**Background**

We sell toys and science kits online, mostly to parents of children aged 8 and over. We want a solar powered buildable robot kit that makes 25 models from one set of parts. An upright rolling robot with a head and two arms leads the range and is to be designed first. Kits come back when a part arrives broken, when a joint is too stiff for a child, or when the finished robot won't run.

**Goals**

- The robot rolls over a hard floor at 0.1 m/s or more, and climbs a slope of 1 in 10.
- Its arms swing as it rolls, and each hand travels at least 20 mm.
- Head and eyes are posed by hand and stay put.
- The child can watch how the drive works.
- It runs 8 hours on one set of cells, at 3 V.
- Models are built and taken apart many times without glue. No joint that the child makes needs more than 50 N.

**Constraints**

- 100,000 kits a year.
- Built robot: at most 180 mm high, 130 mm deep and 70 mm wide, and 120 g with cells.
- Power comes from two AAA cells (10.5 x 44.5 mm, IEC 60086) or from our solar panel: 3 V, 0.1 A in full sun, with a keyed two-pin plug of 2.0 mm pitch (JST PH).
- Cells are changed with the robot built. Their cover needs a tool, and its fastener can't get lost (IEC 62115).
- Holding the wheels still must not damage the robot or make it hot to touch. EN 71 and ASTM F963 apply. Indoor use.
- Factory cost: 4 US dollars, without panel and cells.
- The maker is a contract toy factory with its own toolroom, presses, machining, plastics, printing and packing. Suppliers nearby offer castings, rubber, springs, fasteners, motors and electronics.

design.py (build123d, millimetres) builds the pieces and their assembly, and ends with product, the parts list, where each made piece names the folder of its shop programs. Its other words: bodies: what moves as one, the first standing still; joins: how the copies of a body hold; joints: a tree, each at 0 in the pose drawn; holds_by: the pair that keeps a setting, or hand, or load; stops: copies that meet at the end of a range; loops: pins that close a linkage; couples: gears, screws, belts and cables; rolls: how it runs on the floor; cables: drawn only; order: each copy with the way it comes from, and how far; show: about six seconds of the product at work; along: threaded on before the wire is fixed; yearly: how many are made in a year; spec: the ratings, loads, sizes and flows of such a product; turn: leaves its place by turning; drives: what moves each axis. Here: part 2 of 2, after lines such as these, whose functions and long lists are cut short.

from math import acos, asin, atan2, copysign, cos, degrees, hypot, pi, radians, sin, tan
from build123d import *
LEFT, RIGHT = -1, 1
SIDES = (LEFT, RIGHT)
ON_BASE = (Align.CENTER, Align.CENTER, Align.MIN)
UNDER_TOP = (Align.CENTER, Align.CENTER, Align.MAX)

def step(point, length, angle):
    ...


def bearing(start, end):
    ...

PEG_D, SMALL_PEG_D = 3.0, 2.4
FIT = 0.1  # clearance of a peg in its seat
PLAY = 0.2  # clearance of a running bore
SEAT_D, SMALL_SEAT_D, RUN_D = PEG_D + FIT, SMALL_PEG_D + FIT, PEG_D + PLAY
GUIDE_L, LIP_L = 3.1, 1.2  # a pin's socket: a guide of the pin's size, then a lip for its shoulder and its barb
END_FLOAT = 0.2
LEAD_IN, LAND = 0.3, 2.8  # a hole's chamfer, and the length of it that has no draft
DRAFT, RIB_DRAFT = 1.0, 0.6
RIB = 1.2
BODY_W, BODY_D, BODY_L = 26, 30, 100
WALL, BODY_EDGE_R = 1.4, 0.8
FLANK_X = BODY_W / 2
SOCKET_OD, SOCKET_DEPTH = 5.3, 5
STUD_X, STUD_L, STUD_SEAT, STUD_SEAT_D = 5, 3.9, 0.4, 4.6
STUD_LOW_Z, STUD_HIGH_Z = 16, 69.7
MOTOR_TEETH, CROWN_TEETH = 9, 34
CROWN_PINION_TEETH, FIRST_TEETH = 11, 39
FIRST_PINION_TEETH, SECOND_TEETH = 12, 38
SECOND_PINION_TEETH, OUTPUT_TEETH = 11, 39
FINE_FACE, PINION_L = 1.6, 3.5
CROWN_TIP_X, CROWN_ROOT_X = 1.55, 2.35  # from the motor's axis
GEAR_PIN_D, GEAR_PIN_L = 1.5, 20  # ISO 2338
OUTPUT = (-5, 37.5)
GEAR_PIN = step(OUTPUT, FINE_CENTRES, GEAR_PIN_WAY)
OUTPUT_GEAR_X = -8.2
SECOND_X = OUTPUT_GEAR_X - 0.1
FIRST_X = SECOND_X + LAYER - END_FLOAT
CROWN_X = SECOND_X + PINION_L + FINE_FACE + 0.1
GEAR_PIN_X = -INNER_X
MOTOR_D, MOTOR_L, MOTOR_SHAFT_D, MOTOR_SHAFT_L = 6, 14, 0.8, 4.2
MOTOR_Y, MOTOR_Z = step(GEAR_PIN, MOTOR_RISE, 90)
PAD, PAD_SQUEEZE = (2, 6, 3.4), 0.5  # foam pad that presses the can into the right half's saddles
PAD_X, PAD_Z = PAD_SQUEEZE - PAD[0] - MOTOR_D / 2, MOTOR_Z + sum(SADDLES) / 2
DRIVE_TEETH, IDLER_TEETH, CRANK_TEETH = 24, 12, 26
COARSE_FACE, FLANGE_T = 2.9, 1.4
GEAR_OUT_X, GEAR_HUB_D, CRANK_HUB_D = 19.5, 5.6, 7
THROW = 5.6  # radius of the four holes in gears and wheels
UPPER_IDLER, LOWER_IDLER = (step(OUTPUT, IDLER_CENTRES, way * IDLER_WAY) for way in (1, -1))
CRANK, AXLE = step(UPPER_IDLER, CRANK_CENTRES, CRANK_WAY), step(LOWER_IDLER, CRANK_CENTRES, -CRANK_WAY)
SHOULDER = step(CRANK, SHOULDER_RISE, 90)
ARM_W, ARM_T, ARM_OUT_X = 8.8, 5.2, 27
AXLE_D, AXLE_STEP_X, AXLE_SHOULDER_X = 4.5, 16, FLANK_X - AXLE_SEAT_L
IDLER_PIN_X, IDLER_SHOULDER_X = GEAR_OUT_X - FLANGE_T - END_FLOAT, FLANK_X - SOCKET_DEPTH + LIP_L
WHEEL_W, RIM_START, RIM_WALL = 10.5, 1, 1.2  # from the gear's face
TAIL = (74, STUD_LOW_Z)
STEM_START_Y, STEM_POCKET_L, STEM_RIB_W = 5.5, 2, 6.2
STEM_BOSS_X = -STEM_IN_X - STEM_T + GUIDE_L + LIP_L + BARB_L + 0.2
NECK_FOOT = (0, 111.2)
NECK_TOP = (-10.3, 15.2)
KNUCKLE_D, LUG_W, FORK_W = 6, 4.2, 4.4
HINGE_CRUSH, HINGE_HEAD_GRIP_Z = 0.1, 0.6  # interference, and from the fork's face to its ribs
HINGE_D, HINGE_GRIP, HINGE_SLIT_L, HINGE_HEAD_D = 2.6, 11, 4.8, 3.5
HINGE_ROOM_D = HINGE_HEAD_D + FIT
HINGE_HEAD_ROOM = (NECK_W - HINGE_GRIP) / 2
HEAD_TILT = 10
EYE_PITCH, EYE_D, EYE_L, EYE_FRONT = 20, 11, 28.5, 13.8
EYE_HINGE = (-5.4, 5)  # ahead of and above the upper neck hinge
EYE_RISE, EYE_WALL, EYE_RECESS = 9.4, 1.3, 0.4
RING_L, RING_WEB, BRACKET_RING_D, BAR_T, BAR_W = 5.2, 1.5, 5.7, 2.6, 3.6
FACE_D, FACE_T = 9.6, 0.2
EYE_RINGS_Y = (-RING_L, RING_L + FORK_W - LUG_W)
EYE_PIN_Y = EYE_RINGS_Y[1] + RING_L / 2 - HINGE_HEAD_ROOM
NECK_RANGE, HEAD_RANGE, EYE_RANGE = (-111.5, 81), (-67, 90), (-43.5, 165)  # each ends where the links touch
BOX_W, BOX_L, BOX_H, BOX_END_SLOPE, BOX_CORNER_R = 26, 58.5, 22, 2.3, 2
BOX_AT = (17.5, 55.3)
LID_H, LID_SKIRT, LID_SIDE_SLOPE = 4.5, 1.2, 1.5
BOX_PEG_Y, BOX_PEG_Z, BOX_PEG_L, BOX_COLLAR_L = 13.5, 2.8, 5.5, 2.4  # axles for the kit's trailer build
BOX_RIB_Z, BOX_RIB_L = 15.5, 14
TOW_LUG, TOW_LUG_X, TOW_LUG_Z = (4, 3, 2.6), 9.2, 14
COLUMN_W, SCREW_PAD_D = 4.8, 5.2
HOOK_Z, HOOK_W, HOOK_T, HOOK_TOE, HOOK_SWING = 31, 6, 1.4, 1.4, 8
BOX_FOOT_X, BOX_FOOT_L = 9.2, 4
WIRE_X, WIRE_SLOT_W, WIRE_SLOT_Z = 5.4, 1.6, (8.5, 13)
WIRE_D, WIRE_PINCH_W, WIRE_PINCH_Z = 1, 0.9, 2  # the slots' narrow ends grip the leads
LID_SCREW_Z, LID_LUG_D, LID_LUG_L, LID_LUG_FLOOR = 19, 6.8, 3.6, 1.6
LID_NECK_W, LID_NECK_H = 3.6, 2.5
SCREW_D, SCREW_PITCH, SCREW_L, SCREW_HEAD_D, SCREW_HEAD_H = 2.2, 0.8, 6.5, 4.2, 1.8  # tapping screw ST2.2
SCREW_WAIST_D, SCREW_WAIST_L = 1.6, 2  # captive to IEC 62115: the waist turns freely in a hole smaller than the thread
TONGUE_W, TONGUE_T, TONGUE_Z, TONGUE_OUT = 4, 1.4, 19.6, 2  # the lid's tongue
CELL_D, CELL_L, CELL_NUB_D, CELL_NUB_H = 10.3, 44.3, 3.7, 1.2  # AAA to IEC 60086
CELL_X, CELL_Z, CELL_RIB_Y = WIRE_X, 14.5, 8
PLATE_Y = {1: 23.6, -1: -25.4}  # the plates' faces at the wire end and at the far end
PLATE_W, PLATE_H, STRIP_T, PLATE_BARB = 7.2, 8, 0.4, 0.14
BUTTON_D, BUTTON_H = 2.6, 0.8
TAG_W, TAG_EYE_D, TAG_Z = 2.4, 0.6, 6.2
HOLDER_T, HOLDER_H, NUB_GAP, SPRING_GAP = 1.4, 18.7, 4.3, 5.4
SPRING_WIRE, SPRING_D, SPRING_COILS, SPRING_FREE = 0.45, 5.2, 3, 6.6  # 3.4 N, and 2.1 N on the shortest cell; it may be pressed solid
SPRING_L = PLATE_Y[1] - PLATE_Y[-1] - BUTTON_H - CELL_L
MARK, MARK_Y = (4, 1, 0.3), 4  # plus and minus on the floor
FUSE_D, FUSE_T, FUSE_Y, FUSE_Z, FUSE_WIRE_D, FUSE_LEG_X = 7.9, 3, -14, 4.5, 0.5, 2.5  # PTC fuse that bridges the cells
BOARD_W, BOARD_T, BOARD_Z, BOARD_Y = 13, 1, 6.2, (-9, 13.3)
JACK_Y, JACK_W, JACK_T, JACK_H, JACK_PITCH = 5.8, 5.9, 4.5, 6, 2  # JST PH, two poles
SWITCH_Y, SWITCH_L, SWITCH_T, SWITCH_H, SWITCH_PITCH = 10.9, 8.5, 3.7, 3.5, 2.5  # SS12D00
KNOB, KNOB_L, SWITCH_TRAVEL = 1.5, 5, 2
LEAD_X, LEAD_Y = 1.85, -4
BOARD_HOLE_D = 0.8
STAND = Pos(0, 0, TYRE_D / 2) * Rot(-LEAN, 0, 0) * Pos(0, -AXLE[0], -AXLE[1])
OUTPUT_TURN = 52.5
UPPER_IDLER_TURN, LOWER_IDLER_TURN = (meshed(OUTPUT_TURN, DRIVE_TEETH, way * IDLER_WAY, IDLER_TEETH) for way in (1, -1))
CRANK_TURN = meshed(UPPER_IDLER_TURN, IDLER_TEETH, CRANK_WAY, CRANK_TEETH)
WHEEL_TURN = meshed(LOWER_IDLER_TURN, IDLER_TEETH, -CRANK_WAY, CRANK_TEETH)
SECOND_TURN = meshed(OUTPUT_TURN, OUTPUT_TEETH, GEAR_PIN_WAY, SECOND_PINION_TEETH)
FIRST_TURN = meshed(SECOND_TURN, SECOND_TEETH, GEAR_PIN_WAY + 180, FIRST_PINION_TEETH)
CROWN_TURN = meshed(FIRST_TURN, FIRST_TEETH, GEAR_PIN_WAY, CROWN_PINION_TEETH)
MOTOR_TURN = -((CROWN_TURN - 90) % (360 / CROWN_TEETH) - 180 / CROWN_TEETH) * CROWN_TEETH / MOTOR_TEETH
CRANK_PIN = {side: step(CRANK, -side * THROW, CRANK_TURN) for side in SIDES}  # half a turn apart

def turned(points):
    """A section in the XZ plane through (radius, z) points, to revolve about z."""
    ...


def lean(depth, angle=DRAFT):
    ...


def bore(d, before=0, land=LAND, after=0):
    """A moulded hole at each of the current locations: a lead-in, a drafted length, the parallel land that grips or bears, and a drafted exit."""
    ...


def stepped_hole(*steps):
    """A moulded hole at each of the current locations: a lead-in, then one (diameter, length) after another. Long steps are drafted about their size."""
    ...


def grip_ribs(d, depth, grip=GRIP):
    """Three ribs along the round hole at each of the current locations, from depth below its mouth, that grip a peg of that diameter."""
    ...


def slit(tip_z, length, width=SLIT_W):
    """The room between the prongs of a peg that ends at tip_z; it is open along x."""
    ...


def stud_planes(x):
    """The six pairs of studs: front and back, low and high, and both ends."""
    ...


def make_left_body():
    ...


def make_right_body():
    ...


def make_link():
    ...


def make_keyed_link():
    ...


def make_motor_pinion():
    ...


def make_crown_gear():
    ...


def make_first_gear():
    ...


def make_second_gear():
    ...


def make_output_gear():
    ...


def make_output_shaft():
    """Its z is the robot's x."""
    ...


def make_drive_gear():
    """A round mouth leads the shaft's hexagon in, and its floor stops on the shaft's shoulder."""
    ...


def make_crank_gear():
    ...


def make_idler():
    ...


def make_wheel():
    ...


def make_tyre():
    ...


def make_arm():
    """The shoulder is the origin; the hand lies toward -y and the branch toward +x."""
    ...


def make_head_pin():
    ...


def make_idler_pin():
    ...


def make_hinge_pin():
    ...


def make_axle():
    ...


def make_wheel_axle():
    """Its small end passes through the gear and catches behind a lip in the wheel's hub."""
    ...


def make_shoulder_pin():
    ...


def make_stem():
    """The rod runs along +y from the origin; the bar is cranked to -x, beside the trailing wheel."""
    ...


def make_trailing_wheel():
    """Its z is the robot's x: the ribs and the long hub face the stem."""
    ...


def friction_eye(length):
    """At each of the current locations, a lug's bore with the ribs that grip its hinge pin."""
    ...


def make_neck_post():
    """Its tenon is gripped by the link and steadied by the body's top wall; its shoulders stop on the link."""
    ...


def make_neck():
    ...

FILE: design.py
def make_eye_bracket():
    """The upper neck hinge is the origin; the eyes look toward -y."""
    bar_y, bar_z = EYE_HINGE
    with BuildPart() as bracket:
        with BuildSketch(Plane.YZ):
            Circle(KNUCKLE_D / 2)
            Polygon((0, KNUCKLE_D / 2), (bar_y + BAR_W / 2, bar_z + BAR_T / 2), (bar_y - BAR_W / 2, bar_z + BAR_T / 2), (bar_y - BAR_W / 2, bar_z - BAR_T / 2), (-KNUCKLE_D / 2 + 0.6, 1.4), (0, 0), align=None)
        extrude(amount=LUG_W / 2, both=True)
        with Locations(Plane.YZ.offset(LUG_W / 2)):
            friction_eye(LUG_W)
        with Locations((0, bar_y, bar_z)):
            Box(EYE_PITCH, BAR_W, BAR_T)
        with Locations(*[Plane((side * EYE_PITCH / 2, bar_y + RING_L / 2, bar_z), z_dir=(0, 1, 0)) for side in SIDES]):
            Cylinder(BRACKET_RING_D / 2, RING_L, align=UNDER_TOP)
            friction_eye(RING_L)
    return bracket.part


def make_eye():
    """The eye's hinge is the y axis, with the bracket's ring at the origin; the tube lies above it."""
    front = Plane.XZ.offset(EYE_FRONT).shift_origin((0, -EYE_FRONT, EYE_RISE))
    back = Plane((0, EYE_L - EYE_FRONT, EYE_RISE), z_dir=(0, 1, 0))
    with BuildPart() as eye:
        with Locations(front):
            Cylinder(EYE_D / 2, EYE_L, align=UNDER_TOP)
        fillet(eye.edges().filter_by(GeomType.CIRCLE), 0.3)
        barb_room = EYE_PIN_Y - HINGE_GRIP - EYE_RINGS_Y[0] + RING_L / 2
        for way, y, room in zip((-1, 1), EYE_RINGS_Y, (barb_room, HINGE_HEAD_ROOM)):
            with BuildSketch(Plane.XZ.offset(-y)):
                Circle(KNUCKLE_D / 2)
                Rectangle(RING_WEB, EYE_RISE - EYE_D / 2 + 0.5, align=(Align.CENTER, Align.MIN))
            extrude(amount=RING_L / 2, both=True)
            with Locations(Plane((0, y + way * RING_L / 2, 0), z_dir=(0, way, 0))):
                stepped_hole((HINGE_ROOM_D, room), (HINGE_D + FIT, RING_L - room))
                if way == 1:
                    grip_ribs(HINGE_HEAD_D, HINGE_HEAD_GRIP_Z, HINGE_CRUSH)
        with Locations(front):
            Cylinder(FACE_D / 2 + 0.1, EYE_RECESS, align=UNDER_TOP, mode=Mode.SUBTRACT)
        # cored from the back
        core_l = EYE_L - EYE_RECESS - EYE_WALL
        with Locations(back):
            Cone(EYE_D / 2 - EYE_WALL - lean(core_l, RIB_DRAFT), EYE_D / 2 - EYE_WALL, core_l, align=UNDER_TOP, mode=Mode.SUBTRACT)
    return eye.part


def make_eye_face():
    with BuildPart() as face:
        Cylinder(FACE_D / 2, FACE_T, align=ON_BASE)
    return face.part


def box_room(inset=0):
    """The battery box's outside, or with inset = WALL its inside."""
    with BuildPart() as room:
        for z in (inset, BOX_H):
            with BuildSketch(Plane.XY.offset(z)):
                RectangleRounded(BOX_W - 2 * (inset + lean(BOX_H - z)), BOX_L - 2 * (inset + BOX_END_SLOPE * (1 - z / BOX_H)), BOX_CORNER_R - inset)
        loft(ruled=True)
    return room.part


BOX_SOCKET_Y, BOX_HOOK_Y = STUD_HIGH_Z - BOX_AT[1], HOOK_Z - BOX_AT[1]
BOX_GAP = BOX_AT[0] - BODY_D / 2
BOX_STAND_OFF, BOX_TOE_Z = BOX_GAP - STUD_SEAT, -BOX_GAP - WALL - FIT


def stub_axle():
    """A collar and a split peg; its foot sinks 1 into the box's wall."""
    tip = BOX_PEG_L + 1  # the tip has no barb, so that a slide can draw it
    with BuildPart() as axle:
        revolve(turned([(0, 0), (STUD_SEAT_D / 2, 0), (STUD_SEAT_D / 2, BOX_COLLAR_L), (PEG_D / 2, BOX_COLLAR_L), (PEG_D / 2, tip - LEAD_IN), (PEG_D / 2 - LEAD_IN, tip), (0, tip)]), Axis.Z)
        add(slit(tip, tip - BOX_COLLAR_L - 0.7), mode=Mode.SUBTRACT)
    return axle.part


def contact_holder(end):
    """What holds the two plates at that end, drawn at +y: a wall with a gap before each plate, the slots, and a channel behind for tag and lead."""
    face_y, floor = end * PLATE_Y[end], Plane.XY.offset(WALL)
    front_y, slot_z, from_y = face_y - HOLDER_T, CELL_Z - PLATE_H / 2, (Align.CENTER, Align.MIN)
    with BuildPart() as holder:
        with BuildSketch(floor), Locations((0, front_y)):
            Rectangle(2 * BOX_W, BOX_L / 2, align=from_y)
        extrude(amount=HOLDER_H - WALL, taper=RIB_DRAFT)
        chamfer(holder.faces().sort_by(Axis.Z)[-1].edges().sort_by(Axis.Y)[0], 0.5)
        with BuildSketch(floor):
            for side in SIDES:
                with Locations((side * CELL_X, front_y - 1)):
                    Rectangle(NUB_GAP if side == RIGHT else SPRING_GAP, BOX_L / 2, align=from_y)
        extrude(amount=BOX_H, taper=-RIB_DRAFT, mode=Mode.SUBTRACT)
        if end == 1:  # the column for the lid's screw
            with BuildSketch(floor), Locations((0, front_y + 0.6)):
                Rectangle(COLUMN_W, BOX_L / 2, align=from_y)
            extrude(amount=BOX_H - WALL - 0.4, taper=RIB_DRAFT)
        with BuildSketch(Plane.YZ):
            taper = lean(BOX_H - slot_z, RIB_DRAFT)
            Polygon((face_y - FIT, slot_z), (face_y + STRIP_T, slot_z), (face_y + STRIP_T + taper, BOX_H), (face_y - FIT - taper, BOX_H), align=None)
        slot = extrude(amount=(PLATE_W + PLAY) / 2, both=True, mode=Mode.PRIVATE)
        with GridLocations(2 * CELL_X, 0, 2, 1):
            add(slot, mode=Mode.SUBTRACT)
        add(box_room(WALL / 2), mode=Mode.INTERSECT)
    return holder.part


def make_battery_box():
    wire_end = Plane((0, BOX_L / 2, 0), x_dir=(-1, 0, 0), z_dir=(0, 1, 0))
    with BuildPart() as box:
        add(box_room())
        # outside: stub axles and two ribs on each side, tow lugs and the screw's pad on the wire end
        for side in SIDES:
            for y in (-BOX_PEG_Y, BOX_PEG_Y):
                with Locations(Plane((side * (BOX_W / 2 - 1), y, BOX_PEG_Z), x_dir=(0, 1, 0), z_dir=(side, 0, 0))):
                    add(stub_axle())
                with Locations((side * (BOX_W / 2 - 0.2), y, BOX_RIB_Z)):
                    Box(1, BOX_RIB_L, RIB)
            with Locations((side * TOW_LUG_X, BOX_L / 2 - 0.4, TOW_LUG_Z)):
                Box(*TOW_LUG)
        with Locations(wire_end.location * Pos(0, LID_SCREW_Z - 0.2)):
            Cylinder(SCREW_PAD_D / 2, 1, align=UNDER_TOP)
        add(box_room(WALL), mode=Mode.SUBTRACT)
        # sockets for the body's studs, the hook, and two forked feet
        with Locations(*[(side * STUD_X, BOX_SOCKET_Y, -BOX_STAND_OFF) for side in SIDES]):
            Cylinder(SOCKET_OD / 2, BOX_STAND_OFF + WALL / 2, align=ON_BASE)
        with Locations(*[Plane((side * STUD_X, BOX_SOCKET_Y, -BOX_STAND_OFF), x_dir=(1, 0, 0), z_dir=(0, 0, -1)) for side in SIDES]):
            bore(SEAT_D, land=BOX_STAND_OFF + WALL)
            grip_ribs(PEG_D, 1.2)
        with BuildSketch(Plane.YZ), Locations((BOX_HOOK_Y, 0)):
            heel_z = BOX_TOE_Z - RIB
            Polygon((0, 0), (0, BOX_TOE_Z), (LEAD_IN - HOOK_TOE, BOX_TOE_Z), (-HOOK_TOE, BOX_TOE_Z - LEAD_IN), (-HOOK_TOE, heel_z), (HOOK_T - 0.5, heel_z), (HOOK_T - 0.1, heel_z + 0.4), (HOOK_T, 0), align=None)
        extrude(amount=HOOK_W / 2, both=True)
        with Locations(*[(side * BOX_FOOT_X, BOX_HOOK_Y + BOX_FOOT_L / 2, 0) for side in SIDES]), GridLocations(WIRE_PINCH_W + RIB, 0, 2, 1):
            Box(RIB, BOX_FOOT_L, BOX_GAP, align=UNDER_TOP)
        # cradles for the cells
        with BuildSketch(Plane.XY.offset(WALL)), Locations((0, -CELL_RIB_Y), (0, CELL_RIB_Y)):
            Rectangle(BOX_W - 2 * WALL + 0.6, RIB + 0.1)
        extrude(amount=CELL_Z - WALL - 1.6, taper=RIB_DRAFT)
        with Locations(*[Plane((side * CELL_X, 0, CELL_Z), z_dir=(0, 1, 0)) for side in SIDES]):
            Cylinder(CELL_D / 2 + 0.1, 3 * CELL_RIB_Y, mode=Mode.SUBTRACT)
        # plus and minus under each cell, the contacts' holders, and the screw's pilot hole
        with BuildSketch(Plane.XY.offset(WALL)):
            for side in SIDES:
                with Locations((side * CELL_X, -MARK_Y), (side * CELL_X, MARK_Y)):
                    Rectangle(*MARK[:2])
                with Locations((side * CELL_X, side * MARK_Y)):
                    Rectangle(*MARK[:2], rotation=90)
        extrude(amount=MARK[2])
        add(contact_holder(1))
        add(contact_holder(-1), rotation=(0, 0, 180))
        with Locations(wire_end.location * Pos(0, LID_SCREW_Z)):
            bore(0.8 * SCREW_D, land=SCREW_L - LID_LUG_FLOOR + 0.6)
        # slots for the wires and for the lid's tongue
        with BuildSketch(wire_end), Locations(*[(side * WIRE_X, sum(WIRE_SLOT_Z) / 2) for side in SIDES]):
            SlotOverall(WIRE_SLOT_Z[1] - WIRE_SLOT_Z[0], WIRE_SLOT_W, rotation=90)
            with Locations((0, WIRE_PINCH_Z - sum(WIRE_SLOT_Z) / 2)):
                Rectangle(WIRE_PINCH_W, WIRE_SLOT_Z[0], align=(Align.CENTER, Align.MIN))
        extrude(amount=-BOX_END_SLOPE - WALL, mode=Mode.SUBTRACT)
        with Locations((0, -BOX_L / 2, TONGUE_Z)):
            Box(TONGUE_W + 0.3, 6, TONGUE_T + 0.2, mode=Mode.SUBTRACT)
    return box.part


def lid_room(inset=0):
    with BuildPart() as room:
        for z in (0, LID_SKIRT, LID_H - inset):
            rise = max(z - LID_SKIRT, 0) / (LID_H - LID_SKIRT)
            with BuildSketch(Plane.XY.offset(z)):
                RectangleRounded(BOX_W - 2 * (inset + lean(z) + LID_SIDE_SLOPE * rise), BOX_L - 2 * (inset + lean(z) + BOX_END_SLOPE * rise), BOX_CORNER_R - inset)
        loft(ruled=True)
    return room.part


TONGUE_ROOT_Y = -BOX_L / 2 + WALL + 1.8


def make_battery_lid():
    """z = 0 is the box's rim. The tongue slides into its slot, then one screw holds the lug."""
    screw_z, tongue_z, roof_z = LID_SCREW_Z - BOX_H, TONGUE_Z - BOX_H, LID_H - WALL
    lug_face = Plane((0, BOX_L / 2, 0), x_dir=(-1, 0, 0), z_dir=(0, 1, 0))
    with BuildPart() as lid:
        add(lid_room())
        fillet(lid.faces().sort_by(Axis.Z)[-1].edges(), 0.8)
        with BuildSketch(lug_face):
            with Locations((0, screw_z)):
                Circle(LID_LUG_D / 2)
            Rectangle(LID_NECK_W, 2 * LID_NECK_H)
        extrude(amount=LID_LUG_L)
        with Locations((0, BOX_L / 2, 0)):
            Box(LID_NECK_W, RIB, LID_NECK_H, align=(Align.CENTER, Align.MAX, Align.MIN))
        with Locations(lug_face.location * Pos(0, screw_z, LID_LUG_L)):
            CounterBoreHole((SCREW_WAIST_D + PLAY) / 2, SCREW_HEAD_D / 2 + 0.2, LID_LUG_L - LID_LUG_FLOOR, LID_LUG_L)
        add(lid_room(WALL), mode=Mode.SUBTRACT)
        # hooked tongue
        with BuildSketch(Plane.YX.offset(-roof_z - 0.1)), Locations((TONGUE_ROOT_Y + 0.9, 0)):
            Rectangle(1.8, TONGUE_W + 0.4)
        extrude(amount=roof_z + 0.1 - tongue_z + TONGUE_T / 2, taper=DRAFT)
        with BuildPart(mode=Mode.PRIVATE) as gusset:
            with Locations((0, TONGUE_ROOT_Y + 0.5, 0)):
                Box(TONGUE_W + 0.2, 4, LID_H, align=(Align.CENTER, Align.MAX, Align.MIN))
            add(lid_room(WALL / 2), mode=Mode.INTERSECT)
        add(gusset.part)
        with Locations((0, TONGUE_ROOT_Y + 0.5, tongue_z)):
            Box(TONGUE_W, TONGUE_ROOT_Y + 0.5 + BOX_L / 2 + TONGUE_OUT, TONGUE_T, align=(Align.CENTER, Align.MAX, Align.CENTER))
        # ribs that hold the cells down and centre the lid
        with BuildSketch(Plane.YX.offset(-roof_z)), Locations((-CELL_RIB_Y, 0), (CELL_RIB_Y, 0)):
            Rectangle(RIB + 0.1, BOX_W - 2 * WALL - 0.2)
        extrude(amount=roof_z + BOX_H - CELL_Z - CELL_D / 2 - 0.2, taper=RIB_DRAFT)
    return lid.part


def contact_outline():
    """Corners (x, y, radius) of the plate, with a barb on each edge and the solder tag below."""
    x, y, tag_end = PLATE_W / 2, PLATE_H / 2, TAG_Z - CELL_Z - TAG_W / 2
    right = [(TAG_W / 2, tag_end, 1), (TAG_W / 2, -y, 0.4), (x, -y, 0.6), (x, -1, 0.2), (x + PLATE_BARB, 0.5, 0.2), (x + PLATE_BARB, 1.5, 0.2), (x, 1.8, 0.2), (x, y, 0.6)]
    return right + [(-u, v, r) for u, v, r in reversed(right)]


def make_contact():
    """Its back lies on z = 0, and the embossed button points up."""
    corners = contact_outline()
    with BuildPart() as plate:
        with BuildSketch() as flat:
            Polygon(*[(x, y) for x, y, _ in corners], align=None)
            for x, y, r in corners:
                fillet(flat.vertices().sort_by_distance((x, y, 0))[0], r)
            with Locations((0, TAG_Z - CELL_Z)):
                Circle(TAG_EYE_D / 2, mode=Mode.SUBTRACT)
        extrude(amount=STRIP_T)
        for z, mode in ((STRIP_T, Mode.ADD), (0, Mode.SUBTRACT)):
            with Locations((0, 0, z)):
                Cone(BUTTON_D / 2 + BUTTON_H, BUTTON_D / 2, BUTTON_H, align=ON_BASE, mode=mode)
    return plate.part


def make_cell_spring():
    with BuildPart() as spring:
        Cylinder(SPRING_D / 2, SPRING_L, align=ON_BASE)
        Hole(SPRING_D / 2 - SPRING_WIRE)
    return spring.part


JACK_PIN_Y = JACK_Y - 0.55
BOARD_HOLES = [(side * JACK_PITCH / 2, JACK_PIN_Y) for side in SIDES] + [(k * SWITCH_PITCH, SWITCH_Y) for k in (-1, 0, 1)] + [(side * LEAD_X, LEAD_Y) for side in SIDES]


def make_board():
    with BuildPart() as board:
        with BuildSketch():
            with Locations((0, sum(BOARD_Y) / 2)):
                Rectangle(BOARD_W, BOARD_Y[1] - BOARD_Y[0])
            with Locations(*BOARD_HOLES):
                Circle(BOARD_HOLE_D / 2, mode=Mode.SUBTRACT)
        extrude(amount=BOARD_T)
    return board.part


# Bought parts
def make_motor():
    with BuildPart() as can:
        Cylinder(MOTOR_D / 2, MOTOR_L, align=ON_BASE)
        fillet(can.edges().filter_by(GeomType.CIRCLE), 0.3)
        Cylinder(MOTOR_SHAFT_D / 2 + 0.02, MOTOR_L - 2, align=ON_BASE, mode=Mode.SUBTRACT)
    return can.part


def make_motor_shaft():
    with BuildPart() as shaft, Locations((0, 0, -MOTOR_SHAFT_L)):
        Cylinder(MOTOR_SHAFT_D / 2, MOTOR_SHAFT_L + MOTOR_L - 2.1, align=ON_BASE)
    return shaft.part


def make_gear_pin():
    with BuildPart() as pin:
        Cylinder(GEAR_PIN_D / 2, GEAR_PIN_L, align=ON_BASE)
        chamfer(pin.edges().filter_by(GeomType.CIRCLE), 0.15)
    return pin.part


def make_cell():
    with BuildPart() as cell:
        Cylinder(CELL_D / 2, CELL_L - CELL_NUB_H, align=ON_BASE)
        chamfer(cell.edges().filter_by(GeomType.CIRCLE), 0.4)
        Cylinder(CELL_NUB_D / 2, CELL_L, align=ON_BASE)
    return cell.part


def make_fuse():
    """Drawn in the battery box's frame; its legs are spread, and their ends bent to lie along the tags of the far contacts."""
    clear_y, end_y = FUSE_Y - FUSE_D / 2 - 0.6, PLATE_Y[-1] + FUSE_WIRE_D / 2
    with BuildPart() as fuse:
        with Locations((0, FUSE_Y, FUSE_Z)):
            Cylinder(FUSE_D / 2, FUSE_T)
        fillet(fuse.edges().filter_by(GeomType.CIRCLE), 1)
        for side in SIDES:
            root, tag_x = (side * FUSE_LEG_X, FUSE_Y - 1, FUSE_Z), side * CELL_X
            with BuildLine() as leg:
                FilletPolyline(root, (root[0], clear_y, FUSE_Z), (tag_x, clear_y - CELL_X + FUSE_LEG_X, FUSE_Z), (tag_x, end_y, FUSE_Z), (tag_x, end_y, CELL_Z - PLATE_H / 2), radius=0.8)
            with BuildSketch(Plane(root, z_dir=(0, -1, 0))):
                Circle(FUSE_WIRE_D / 2)
            sweep(path=leg.wire())
    return fuse.part


def make_motor_pad():
    with BuildPart() as pad:
        Box(*PAD, align=(Align.MIN, Align.CENTER, Align.CENTER))
    return pad.part


def make_lid_screw():
    with BuildPart() as screw:
        revolve(turned([(0, -SCREW_L), (0.6, -SCREW_L), (SCREW_D / 2, SCREW_PITCH - SCREW_L), (SCREW_D / 2, -SCREW_WAIST_L), (SCREW_WAIST_D / 2, -SCREW_WAIST_L), (SCREW_WAIST_D / 2, 0),
                        (SCREW_HEAD_D / 2, 0), (SCREW_HEAD_D / 2, 1), (1.4, SCREW_HEAD_H), (0, SCREW_HEAD_H)]), Axis.Z)
        with Locations((0, 0, SCREW_HEAD_H)), PolarLocations(0, 2, angular_range=180):
            Box(2.2, 0.5, 1, align=UNDER_TOP, mode=Mode.SUBTRACT)
    return screw.part


PLUG_NOSE = (JACK_W - 1.1, JACK_T - 1.3, JACK_H - 1.3)


def plug_nose(extra):
    with BuildSketch() as nose:
        Rectangle(PLUG_NOSE[0] + extra, PLUG_NOSE[1] + extra)
        with Locations((0, -PLUG_NOSE[1] / 2)):
            Rectangle(2 + extra, 1.3)  # key
    return nose.sketch


def make_socket():
    with BuildPart() as socket:
        Box(JACK_W, JACK_T, JACK_H, align=ON_BASE)
        extrude(Pos(0, 0, JACK_H - PLUG_NOSE[2]) * plug_nose(0), PLUG_NOSE[2], mode=Mode.SUBTRACT)
        with Locations((0, JACK_PIN_Y - JACK_Y, -2.4)), GridLocations(JACK_PITCH, 0, 2, 1):
            Cylinder(0.3, 7, align=ON_BASE)
    return socket.part


def make_plug():
    with BuildPart() as plug:
        Box(JACK_W - 0.1, JACK_T, 2, align=ON_BASE)
        extrude(plug_nose(0), PLUG_NOSE[2] - 0.1, dir=(0, 0, -1))
        with Locations((0, JACK_PIN_Y - JACK_Y, -1)), GridLocations(JACK_PITCH, 0, 2, 1):
            Cylinder(0.3, PLUG_NOSE[2], align=UNDER_TOP, mode=Mode.SUBTRACT)
    return plug.part


def make_switch():
    with BuildPart() as case:
        Box(SWITCH_L, SWITCH_T, SWITCH_H, align=ON_BASE)
        with Locations((0, 0, SWITCH_H)):
            Box(KNOB + SWITCH_TRAVEL, KNOB + 0.1, 2, align=UNDER_TOP, mode=Mode.SUBTRACT)
        with GridLocations(SWITCH_PITCH, 0, 3, 1):
            Cylinder(0.3, 2.4, align=UNDER_TOP)
    return case.part


def make_switch_knob():
    with BuildPart() as knob:
        Box(KNOB, KNOB, KNOB_L + 2, align=ON_BASE)
    return knob.part


# Places
def flank(side, x, centre, turn=0):
    """A piece whose z points out of that flank, x from the split plane, with its own x at `turn` in the side plane."""
    return STAND * Plane((side * x, *centre), x_dir=(0, cos(radians(turn)), sin(radians(turn))), z_dir=(side, 0, 0)).location


def pinned(side, x, centre):
    """A snap pin that points into that flank, with its shoulder x from the split plane."""
    return flank(side, x, centre) * Rot(0, 180, 0)


def spot(place, *point):
    return tuple(round(v, 4) for v in (place * Pos(*point)).position)


def toward(place, *direction):
    return tuple(round(v, 6) for v in (place * Pos(*direction)).position - place.position)


def plate(side, end):
    """The face of the contact plate for that cell at that end of the battery box; z points to the cell."""
    return BOX * Plane((side * CELL_X, PLATE_Y[end], CELL_Z), x_dir=(end, 0, 0), z_dir=(0, -end, 0)).location


NECK = STAND * Pos(0, *NECK_FOOT)
HEAD = NECK * Pos(0, *NECK_TOP) * Rot(-HEAD_TILT, 0, 0)
EYE = {side: HEAD * Pos(side * EYE_PITCH / 2, *EYE_HINGE) for side in SIDES}
BOX = STAND * Pos(0, *BOX_AT) * Rot(-90, 0, 0) * Rot(0, 0, 180)
BOARD = STAND * Pos(0, 0, BOARD_Z + BOARD_T) * Rot(0, 180, 0)
MOTOR = STAND * Pos(0, MOTOR_Y, MOTOR_Z)
FRONT_LOW, FRONT_HIGH, STEM_SEAT, _, BOTTOM, NECK_SEAT = (STAND * plane.offset(STUD_SEAT).location for plane in stud_planes(0))  # the box takes the upper back pair

if __name__ == "__main__":
    link, drive_gear, crank_gear, idler, wheel, tyre, arm = make_link(), make_drive_gear(), make_crank_gear(), make_idler(), make_wheel(), make_tyre(), make_arm()
    head_pin, axle, wheel_axle, shoulder_pin, idler_pin, hinge_pin = make_head_pin(), make_axle(), make_wheel_axle(), make_shoulder_pin(), make_idler_pin(), make_hinge_pin()
    keyed_link, eye, eye_face, contact, cell_spring, cell = make_keyed_link(), make_eye(), make_eye_face(), make_contact(), make_cell_spring(), make_cell()
    assembly = Compound(children=[
        STAND * make_left_body(),  # Left body-1
        STAND * make_right_body(),  # Right body-1
        *[seat * link for seat in (FRONT_LOW, FRONT_HIGH, BOTTOM)],  # Link
        *[seat * keyed_link for seat in (STEM_SEAT, NECK_SEAT)],  # Keyed link
        STAND * Pos(PAD_X, MOTOR_Y, PAD_Z) * make_motor_pad(),  # Motor pad-1
        MOTOR * make_motor(),  # Motor-1
        MOTOR * make_motor_shaft(),  # Motor shaft-1
        MOTOR * Location((0, 0, -MOTOR_SHAFT_L), (0, 0, MOTOR_TURN)) * make_motor_pinion(),  # Motor pinion-1
        flank(RIGHT, GEAR_PIN_X, GEAR_PIN) * make_gear_pin(),  # Gear pin-1
        flank(RIGHT, CROWN_X, GEAR_PIN, CROWN_TURN) * make_crown_gear(),  # Crown gear-1
        flank(RIGHT, FIRST_X, OUTPUT, FIRST_TURN) * make_first_gear(),  # First gear-1
        flank(RIGHT, SECOND_X, GEAR_PIN, SECOND_TURN) * make_second_gear(),  # Second gear-1
        flank(RIGHT, OUTPUT_GEAR_X, OUTPUT, OUTPUT_TURN) * make_output_gear(),  # Output gear-1
        flank(RIGHT, 0, OUTPUT, OUTPUT_TURN) * make_output_shaft(),  # Output shaft-1
        BOARD * make_board(),  # Board-1
        BOARD * Pos(0, JACK_Y, BOARD_T) * make_socket(),  # Socket-1
        BOARD * Pos(0, JACK_Y, BOARD_T + JACK_H) * make_plug(),  # Plug-1
        BOARD * Pos(0, SWITCH_Y, BOARD_T) * make_switch(),  # Switch-1
        BOARD * Pos(-SWITCH_TRAVEL / 2, SWITCH_Y, BOARD_T + SWITCH_H - 2) * make_switch_knob(),  # Switch knob-1
        *[flank(side, GEAR_OUT_X, OUTPUT, OUTPUT_TURN) * drive_gear for side in SIDES],  # Drive gear
        *[flank(side, FLANK_X + END_FLOAT, centre, turn) * idler for centre, turn in ((LOWER_IDLER, LOWER_IDLER_TURN), (UPPER_IDLER, UPPER_IDLER_TURN)) for side in SIDES],  # Idler
        *[pinned(side, IDLER_SHOULDER_X, centre) * idler_pin for centre in (LOWER_IDLER, UPPER_IDLER) for side in SIDES],  # Idler pin
        *[flank(side, GEAR_OUT_X, centre, turn) * crank_gear for centre, turn in ((AXLE, WHEEL_TURN), (CRANK, CRANK_TURN)) for side in SIDES],  # Crank gear
        *[flank(side, GEAR_OUT_X, AXLE, WHEEL_TURN) * wheel for side in SIDES],  # Wheel
        *[flank(side, GEAR_OUT_X + RIM_START, AXLE) * tyre for side in SIDES],  # Tyre
        *[pinned(side, AXLE_SHOULDER_X, AXLE) * wheel_axle for side in SIDES],  # Wheel axle

        *[pinned(side, AXLE_SHOULDER_X, CRANK) * axle for side in SIDES],  # Axle
        *[pinned(side, AXLE_SHOULDER_X, SHOULDER) * shoulder_pin for side in SIDES],  # Shoulder pin
        *[flank(RIGHT, side * (ARM_OUT_X - ARM_T / 2), SHOULDER, bearing(SHOULDER, CRANK_PIN[side])) * arm for side in SIDES],  # Arm
        *[pinned(side, GEAR_OUT_X - GUIDE_L, step(AXLE, reach, WHEEL_TURN)) * head_pin for side in SIDES for reach in (-THROW, THROW)],  # Head pin
        *[pinned(side, GEAR_OUT_X - GUIDE_L, CRANK_PIN[side]) * head_pin for side in SIDES],  # Head pin
        pinned(RIGHT, STEM_BOSS_X - GUIDE_L, TAIL) * head_pin,  # Head pin-7
        STAND * Pos(0, STEM_START_Y, STUD_LOW_Z) * make_stem(),  # Stem-1
        flank(RIGHT, 0, TAIL) * make_trailing_wheel(),  # Trailing wheel-1
        NECK * make_neck_post(),  # Neck post-1
        NECK * make_neck(),  # Neck-1
        HEAD * make_eye_bracket(),  # Eye bracket-1
        *[place * Pos(-HINGE_GRIP / 2, 0, 0) * Rot(0, 90, 0) * hinge_pin for place in (NECK, HEAD)],  # Hinge pin
        *[EYE[side] * Pos(0, EYE_PIN_Y, 0) * Rot(90, 0, 0) * hinge_pin for side in SIDES],  # Hinge pin
        *[EYE[side] * eye for side in SIDES],  # Eye
        *[EYE[side] * Pos(0, EYE_RECESS - EYE_FRONT, EYE_RISE) * Rot(90, 0, 0) * eye_face for side in SIDES],  # Eye face
        BOX * make_battery_box(),  # Battery box-1
        BOX * Pos(0, 0, BOX_H) * make_battery_lid(),  # Battery lid-1
        BOX * Pos(0, BOX_L / 2 + LID_LUG_FLOOR, LID_SCREW_Z) * Rot(-90, 0, 0) * make_lid_screw(),  # Lid screw-1
        *[plate(side, end) * Pos(0, 0, -STRIP_T) * contact for end in (1, -1) for side in SIDES],  # Contact
        *[plate(side, -side) * cell_spring for side in SIDES],  # Cell spring
        BOX * make_fuse(),  # Fuse-1
        *[plate(side, -side) * Pos(0, 0, SPRING_L) * cell for side in SIDES],  # Cell
    ])

ORANGE, TURQUOISE, GREY, BLACK = "clear #e08200 plastic", "#35c4ee plastic", "#878c96 plastic", "#26262a plastic"
MADE = {
    "Left body": ("ABS", ORANGE), "Right body": ("ABS", ORANGE), "Wheel": ("ABS", ORANGE), "Arm": ("ABS", ORANGE),
    "Link": ("ABS", TURQUOISE), "Keyed link": ("ABS", TURQUOISE), "Idler": ("ABS", TURQUOISE), "Crank gear": ("ABS", TURQUOISE), "Stem": ("ABS", TURQUOISE), "Battery box": ("ABS", TURQUOISE), "Battery lid": ("ABS", TURQUOISE),
    "Drive gear": ("ABS", GREY), "Trailing wheel": ("ABS", GREY), "Neck post": ("ABS", GREY), "Neck": ("ABS", GREY), "Eye bracket": ("ABS", GREY), "Eye": ("ABS", GREY),
    "Head pin": ("acetal (POM)", BLACK), "Axle": ("acetal (POM)", BLACK), "Wheel axle": ("acetal (POM)", BLACK),
    "Shoulder pin": ("acetal (POM)", BLACK), "Idler pin": ("acetal (POM)", BLACK), "Hinge pin": ("acetal (POM)", GREY),
    "Motor pinion": ("acetal (POM)", "white plastic"), "Crown gear": ("acetal (POM)", "#f0564e plastic"), "First gear": ("acetal (POM)", "#d2ee86 plastic"),
    "Second gear": ("acetal (POM)", "#d6e636 plastic"), "Output gear": ("acetal (POM)", "#d6e636 plastic"),
    "Tyre": ("TPE", "black rubber"), "Eye face": ("PET", "#1f6fb8 plastic"), "Output shaft": ("cold-heading steel C10C", "nickel"),
    "Contact": ("steel DC01", "nickel"), "Cell spring": ("spring steel", "nickel"), "Board": ("FR4", "green plastic"),
}
MOTOR_OHMS = 20
MOTOR_UNIT = f"coreless DC motor 0614, 3 V 0.3 W, {MOTOR_OHMS} ohm, with leads"
SWITCH_UNIT = "slide switch SS12D00G5, 50 V 0.5 A"
OUT = {LEFT: (-1, 0, 0), RIGHT: (1, 0, 0)}
UP, DOWN, BACK, FRONT = toward(STAND, 0, 0, 1), toward(STAND, 0, 0, -1), toward(STAND, 0, 1, 0), toward(STAND, 0, -1, 0)
HANDS = ((LEFT, "left", 1), (RIGHT, "right", 2))


def hinge(name, centre, x=0, on="frame", **more):
    return {"name": name, "type": "hinge", "on": on, "moves": name, "at": spot(STAND, x, *centre), "axis": OUT[RIGHT], **more}


def couple(follows, drive, ratio, *between):
    return {"follows": follows, "drive": drive, "ratio": ratio, "between": list(between)}


def put(way_in, travel, *copies):
    return {"put": list(copies), "from": way_in, "travel": travel}


def lead(d, finish, points):
    return {"d": d, "finish": finish, "through": [["frame", spot(STAND, *point), toward(STAND, *heading)] for point, heading in points]}


def motor_lead(side):
    x, tail = side * 0.5, MOTOR_Z + MOTOR_L
    return [((x, MOTOR_Y, tail), (0, 0, 1)), ((x, MOTOR_Y, tail + 2), (0, 0, 1)), ((x, 7, tail + 6.6), (0, 1, 0)), ((x, 11.5, tail + 2), (0, 0, -1)), ((x, 11.5, 31), (0, 0, -1)),
            ((x, 4.5, 23.5), (0, -0.8, -0.6)), ((side * LEAD_X, LEAD_Y, 10), (0, 0, -1)), ((side * LEAD_X, LEAD_Y, BOARD_Z + BOARD_T), (0, 0, -1))]


def battery_lead(side):
    """From its tag over the top of the box, down between box and body through the forked foot, and under the body to the plug."""
    x, y, top = side * WIRE_X, BOX_AT[0] + TAG_Z, BOX_AT[1] + BOX_L / 2
    gap_x, gap_y, plug_z = side * BOX_FOOT_X, BODY_D / 2 + BOX_GAP / 2, BOARD_Z - JACK_H - 2
    return [((x, y, BOX_AT[1] + PLATE_Y[1] + STRIP_T), (0, 0, 1)), ((x, y, top), (0, 0, 1)), (((x + gap_x) / 2, (y + gap_y) / 2, top + 4.2), (side * 0.45, -0.89, 0)),
            ((gap_x, gap_y, top), (0, 0, -1)), ((gap_x, gap_y, HOOK_Z), (0, 0, -1)), ((gap_x, gap_y, 2), (0, 0, -1)), ((gap_x, 13.4, -1.9), (0, -0.95, -0.3)),
            ((side * 7.9, 8, -3.7), (-side * 0.55, -0.78, -0.3)), ((side * 4, 5.7, plug_z - 3), (-side * 0.98, -0.2, 0)), ((side * JACK_PITCH / 2, JACK_PIN_Y, plug_z), (0, 0, 1))]


def flank_steps(side, n):
    return [put(OUT[side], 14, f"Idler pin-{n}", f"Idler pin-{n + 2}"), put(OUT[side], 12, f"Wheel axle-{n}", f"Axle-{n}"),
            put(OUT[side], 12, f"Idler-{n}", f"Idler-{n + 2}"), put(OUT[side], 12, f"Drive gear-{n}"), put(OUT[side], 16, f"Crank gear-{n}", f"Crank gear-{n + 2}"),
            {"group": f"wheel {n}", "steps": [{"put": [f"Wheel-{n}"]}, put(OUT[-side], 12, f"Tyre-{n}")]},
            put(OUT[side], 12, f"@wheel {n}"), put(OUT[side], 18, f"Head pin-{2 * n - 1}", f"Head pin-{2 * n}"),
            put(OUT[side], 12, f"Shoulder pin-{n}"), put(OUT[side], 10, f"Arm-{n}"), put(OUT[side], 15, f"Head pin-{n + 4}")]


product = {
    "name": "Upright build",
    "yearly": 100000,
    "pieces": {
        **{name: {"folder": name.lower().replace(" ", "_"), "material": material, "finish": finish} for name, (material, finish) in MADE.items()},
        "Motor": {"bought": MOTOR_UNIT, "material": "steel", "finish": "nickel", "grams": 1.5},
        "Motor shaft": {"bought": MOTOR_UNIT, "material": "steel", "finish": "stainless steel", "grams": 0.06},
        "Motor pad": {"bought": "self-adhesive foam pad 6 x 3.4 x 2", "material": "foam", "finish": "black rubber", "grams": 0.01},
        "Fuse": {"bought": "PTC resettable fuse MF-R050, 60 V, holds 0.5 A", "material": "copper", "finish": "#d9b23a paint", "grams": 0.25},  # an epoxy-coated disc on copper legs
        "Gear pin": {"bought": "ISO2338 1.5x20"},
        "Cell": {"bought": "CELL AAA", "grams": 11.5},
        "Lid screw": {"bought": "captive pan-head tapping screw ST2.2 x 6.5, waisted to 1.6", "material": "steel", "finish": "zinc steel", "grams": 0.3,
                      "threads": [{"male": True, "d": SCREW_D, "pitch": -SCREW_PITCH, "from": [0, 0, -SCREW_WAIST_L], "to": [0, 0, -SCREW_L]}]},
        "Socket": {"bought": "JST B2B-PH-K two-pin socket, 2 A", "material": "PA6", "finish": "white plastic", "grams": 0.15},
        "Plug": {"bought": "JST PHR-2 two-pin plug with leads, 2 A", "material": "PA6", "finish": "white plastic", "grams": 0.3},
        "Switch": {"bought": SWITCH_UNIT, "material": "steel", "finish": "nickel", "grams": 0.3},
        "Switch knob": {"bought": SWITCH_UNIT, "material": "PA6", "finish": "black plastic", "grams": 0.02},
    },
    "bodies": {
        "frame": ["Left body-1", "Right body-1"],
        "motor": ["Motor shaft-1", "Motor pinion-1"],
        "crown gear": ["Crown gear-1"], "first gear": ["First gear-1"], "second gear": ["Second gear-1"],
        "output": ["Output shaft-1", "Output gear-1", "Drive gear-1", "Drive gear-2"],
        **{f"{hand} lower idler": [f"Idler-{n}"] for _, hand, n in HANDS},
        **{f"{hand} upper idler": [f"Idler-{n + 2}"] for _, hand, n in HANDS},
        **{f"{hand} wheel": [f"Wheel-{n}", f"Tyre-{n}", f"Crank gear-{n}", f"Head pin-{2 * n - 1}", f"Head pin-{2 * n}"] for _, hand, n in HANDS},
        **{f"{hand} crank": [f"Crank gear-{n + 2}", f"Head pin-{n + 4}"] for _, hand, n in HANDS},
        **{f"{hand} arm": [f"Arm-{n}"] for _, hand, n in HANDS},
        "trailing wheel": ["Trailing wheel-1"],
        "neck": ["Neck-1", "Hinge pin-1", "Hinge pin-2"],
        "head": ["Eye bracket-1"],
        **{f"{hand} eye": [f"Eye-{n}", f"Eye face-{n}", f"Hinge pin-{n + 2}"] for _, hand, n in HANDS},
        "switch": ["Switch knob-1"],
    },
    "joins": [
        *[[copy, half, "press"] for copy in ("Link-1", "Link-2", "Link-3", "Keyed link-1", "Keyed link-2", "Battery box-1") for half in ("Left body-1", "Right body-1")],
        ["Stem-1", "Keyed link-1", "press"], ["Neck post-1", "Keyed link-2", "press"],
        ["Motor pad-1", "Left body-1", "glue"], ["Motor pinion-1", "Motor shaft-1", "press"], ["Output gear-1", "Output shaft-1", "press"],
        *[[f"Drive gear-{n}", "Output shaft-1", "press"] for n in (1, 2)],  # the hexagon carries the torque, and the ribs keep the gear on
        ["Socket-1", "Board-1", "solder"], ["Switch-1", "Board-1", "solder"],
        ["Plug-1", "Socket-1", "press"],  # the plug has the friction lock that it is sold with
        *[[pin, f"{hand.title()} body-1", "snap"] for _, hand, n in HANDS for pin in (f"Idler pin-{n}", f"Idler pin-{n + 2}", f"Wheel axle-{n}", f"Axle-{n}", f"Shoulder pin-{n}")],
        *[[f"Head pin-{k}", f"Crank gear-{n}", "snap"] for n in (1, 2) for k in (2 * n - 1, 2 * n)],
        *[[f"Tyre-{n}", f"Wheel-{n}", "press"] for n in (1, 2)],
        *[[f"Head pin-{n + 4}", f"Crank gear-{n + 2}", "snap"] for n in (1, 2)],
        # these barbs only keep on what turns freely on the pin
        *[[copy, pin, "snap"] for n in (1, 2) for copy, pin in ((f"Arm-{n}", f"Shoulder pin-{n}"), (f"Crank gear-{n + 2}", f"Axle-{n}"), (f"Wheel-{n}", f"Wheel axle-{n}"))],
        ["Head pin-7", "Stem-1", "snap"],
        # a hinge pin catches in the far cheek; its barb only squeezes through the lug, which then turns on it
        *[[f"Hinge pin-{n}", copy, "snap"] for n, lug in ((1, "Neck post-1"), (2, "Eye bracket-1")) for copy in ("Neck-1", lug)],
        *[[f"Hinge pin-{n + 2}", copy, "snap"] for n in (1, 2) for copy in (f"Eye-{n}", "Eye bracket-1")],
        *[[f"Eye face-{n}", f"Eye-{n}", "glue"] for n in (1, 2)],
        *[[f"Contact-{n}", "Battery box-1", "press"] for n in (1, 2, 3, 4)],
        ["Cell spring-1", "Contact-1", "solder"], ["Cell spring-2", "Contact-4", "solder"],
        *[["Fuse-1", f"Contact-{n}", "solder"] for n in (3, 4)],
    ],
    "joints": [
        hinge("output", OUTPUT), hinge("second gear", GEAR_PIN, SECOND_X + PINION_L), hinge("first gear", OUTPUT, FIRST_X + PINION_L), hinge("crown gear", GEAR_PIN, CROWN_ROOT_X),
        {"name": "motor", "type": "hinge", "on": "frame", "moves": "motor", "at": spot(MOTOR, 0, 0, 0), "axis": UP},
        *[hinge(f"{hand} {name}", centre, side * (GEAR_OUT_X - COARSE_FACE)) for side, hand, _ in HANDS
          for name, centre in (("lower idler", LOWER_IDLER), ("upper idler", UPPER_IDLER), ("wheel", AXLE), ("crank", CRANK))],
        *[hinge(f"{hand} arm", SHOULDER, side * (ARM_OUT_X - ARM_T / 2)) for side, hand, _ in HANDS],
        hinge("trailing wheel", TAIL),
        hinge("neck", NECK_FOOT, range=NECK_RANGE, holds_by=["Hinge pin-1", "Neck post-1"]),
        {"name": "head", "type": "hinge", "on": "neck", "moves": "head", "at": spot(HEAD, 0, 0, 0), "axis": OUT[RIGHT], "range": HEAD_RANGE, "holds_by": ["Hinge pin-2", "Eye bracket-1"]},
        *[{"name": f"{hand} eye", "type": "hinge", "on": "head", "moves": f"{hand} eye", "at": spot(EYE[side], 0, 0, 0), "axis": toward(HEAD, 0, side, 0), "range": EYE_RANGE,
           "holds_by": [f"Hinge pin-{n + 2}", "Eye bracket-1"]} for side, hand, n in HANDS],
        {"name": "switch", "type": "slide", "on": "frame", "moves": "switch", "at": spot(BOARD, -SWITCH_TRAVEL / 2, SWITCH_Y, BOARD_T + SWITCH_H), "axis": OUT[LEFT], "range": [0, SWITCH_TRAVEL],
         "holds_by": ["Switch knob-1", "Switch-1"]},
    ],
    "stops": [
        *[{"joint": "neck", "at": end, "between": ["Neck-1", "Neck post-1"]} for end in NECK_RANGE],
        *[{"joint": "head", "at": end, "between": ["Eye bracket-1", "Neck-1"]} for end in HEAD_RANGE],
        *[{"joint": f"{hand} eye", "at": end, "between": [f"Eye-{n}", other]} for _, hand, n in HANDS for end, other in zip(EYE_RANGE, ("Eye bracket-1", "Neck-1"))],
        *[{"joint": "switch", "at": end, "between": ["Switch knob-1", "Switch-1"]} for end in (0, SWITCH_TRAVEL)],
    ],
    "couples": [
        couple("second gear", "output", -OUTPUT_TEETH / SECOND_PINION_TEETH, "Second gear-1", "Output gear-1"),
        couple("first gear", "second gear", -SECOND_TEETH / FIRST_PINION_TEETH, "First gear-1", "Second gear-1"),
        couple("crown gear", "first gear", -FIRST_TEETH / CROWN_PINION_TEETH, "Crown gear-1", "First gear-1"),
        couple("motor", "crown gear", -CROWN_TEETH / MOTOR_TEETH, "Motor pinion-1", "Crown gear-1"),
        *[couple(f"{hand} {level} idler", "output", -DRIVE_TEETH / IDLER_TEETH, f"Idler-{n + k}", f"Drive gear-{n}") for _, hand, n in HANDS for level, k in (("lower", 0), ("upper", 2))],
        *[couple(f"{hand} {name}", f"{hand} {level} idler", -IDLER_TEETH / CRANK_TEETH, f"Crank gear-{n + k}", f"Idler-{n + k}") for _, hand, n in HANDS for name, level, k in (("wheel", "lower", 0), ("crank", "upper", 2))],
    ],
    "loops": [{"type": "slot", "between": [f"{hand} arm", f"{hand} crank"], "at": spot(STAND, side * (ARM_OUT_X - ARM_T / 2), *CRANK_PIN[side]), "axis": OUT[RIGHT],
               "along": toward(STAND, 0, *step((0, 0), 1, bearing(SHOULDER, CRANK_PIN[side])))} for side, hand, _ in HANDS],
    "rolls": {"along": [0, -1, 0], "wheels": [["left wheel", "Tyre-1"], ["right wheel", "Tyre-2"], ["trailing wheel", "Trailing wheel-1"]], "driven_by": "left wheel"},  # the output shaft drives both wheels alike
    # Through 1.2 ohm of cells and fuse the motor gives 0.2 mN m at stall, and 12,500 rpm at a third of that; 150 to 1 at 65% leaves 19.5 and 6.5 mN m at 83 rpm.
    # Its winding, which suits the solar panel, also limits a stall: 0.34 W once warm, and the can stays under 80 C.
    "drives": [{"joint": "output", "by": ["Motor-1", "Motor shaft-1"], "rated": 0.0065, "peak": 0.0195, "speed": 500, "brake": False}],
    # One rail: 3 V from two AAA cells in series, 0.06 A running and 0.14 A at stall. The PTC fuse guards the cells against shorted leads.
    # Cells > contacts > red and black leads > plug > socket J1 > slide switch SW1, which is the stop > purple and blue leads > motor.
    # There is no driver, brake, encoder or sensor. In the kit's other builds its solar panel plugs into J1 in place of the battery box.
    "cables": [
        lead(0.6, "#9a4fc0 plastic", motor_lead(LEFT)), lead(0.6, "#2f6fd0 plastic", motor_lead(RIGHT)),
        lead(WIRE_D, "#c01818 plastic", battery_lead(LEFT)), lead(WIRE_D, "black plastic", battery_lead(RIGHT)),
    ],
    "order": [
        {"put": ["Left body-1"]},
        {"group": "output", "steps": [{"put": ["Output shaft-1"]}, put(OUT[LEFT], 18, "Output gear-1")]},
        *[put(OUT[RIGHT], 36, copy) for copy in ("Motor pad-1", "Gear pin-1", "@output", "Second gear-1", "First gear-1")],
        {"group": "motor", "steps": [{"put": ["Motor-1", "Motor shaft-1"]}, put(DOWN, 6, "Motor pinion-1")]},
        put(OUT[RIGHT], 25, "@motor"), put(OUT[RIGHT], 25, "Crown gear-1"),
        {"group": "board", "steps": [{"put": ["Board-1"]}, put(DOWN, 8, "Socket-1"), put(DOWN, 8, "Switch-1", "Switch knob-1")]},
        put(OUT[RIGHT], 20, "@board"), put(OUT[RIGHT], 25, "Right body-1"),
        put(FRONT, 8, "Link-1", "Link-2"), put(DOWN, 8, "Link-3"), put(BACK, 8, "Keyed link-1"), put(UP, 8, "Keyed link-2"),
        *flank_steps(LEFT, 1), *flank_steps(RIGHT, 2),
        {"group": "head", "steps": [
            {"put": ["Neck-1"]}, put(DOWN, 10, "Neck post-1"), put(OUT[LEFT], 16, "Hinge pin-1"), put(UP, 10, "Eye bracket-1"), put(OUT[LEFT], 16, "Hinge pin-2"),
            put(toward(HEAD, 0, 0, 1), 10, "Eye-1", "Eye-2"), put(toward(HEAD, 0, 1, 0), 18, "Hinge pin-3", "Hinge pin-4"), put(toward(HEAD, 0, -1, 0), 5, "Eye face-1", "Eye face-2")]},
        put(UP, 12, "@head"),
        # All soldering is done outside the box. The leads' bare ends are first passed in through their slots and out over the rim.
        {"group": "battery", "steps": [
            {"group": "minus contact", "steps": [{"put": ["Contact-1"]}, put(DOWN, 5, "Cell spring-1")]},
            {"group": "bridge", "steps": [{"put": ["Fuse-1"]}, put(DOWN, 5, "Contact-3", "Contact-4"), put(BACK, 8, "Cell spring-2")]},
            {"put": ["Battery box-1"]}, *[put(BACK, 25, copy) for copy in ("@minus contact", "Contact-2", "@bridge")], put(BACK, 20, "Cell-1", "Cell-2"),
            {"put": ["Battery lid-1"], "path": [toward(BOX, 0, TONGUE_OUT + WALL + 0.4, 0), toward(BOX, 0, 0, 12)]}, put(UP, 12, "Lid screw-1")]},
        {"put": ["@battery"], "turn": {"at": spot(STAND, 0, BODY_D / 2, HOOK_Z), "axis": OUT[LEFT], "angle": HOOK_SWING},
         "path": [toward(STAND, 0, 0, HOOK_TOE + 0.1), toward(STAND, 0, 8, 0)]},
        put(DOWN, 8, "Plug-1"),
        {"group": "tail", "steps": [{"put": ["Stem-1"]}, put(OUT[RIGHT], 15, "Trailing wheel-1"), put(OUT[RIGHT], 20, "Head pin-7")]},
        put(BACK, 20, "@tail"),  # between the two leads
    ],
    "show": [
        {"move": {"head": 20, "left eye": 25, "right eye": 25}, "seconds": 0.6},
        {"move": {"neck": -15, "head": 15, "left eye": 0, "right eye": 0}, "seconds": 0.6},
        {"move": {"switch": SWITCH_TRAVEL}, "seconds": 0.3},
        {"move": {"output": 1170}, "seconds": 4, "steady": True},
        {"move": {"switch": 0, "neck": 0, "head": 0}, "seconds": 0.6},
    ],
    "spec": {"grams": 95, "volts": 3, "watts": 0.3, "run_hours": 8},
}
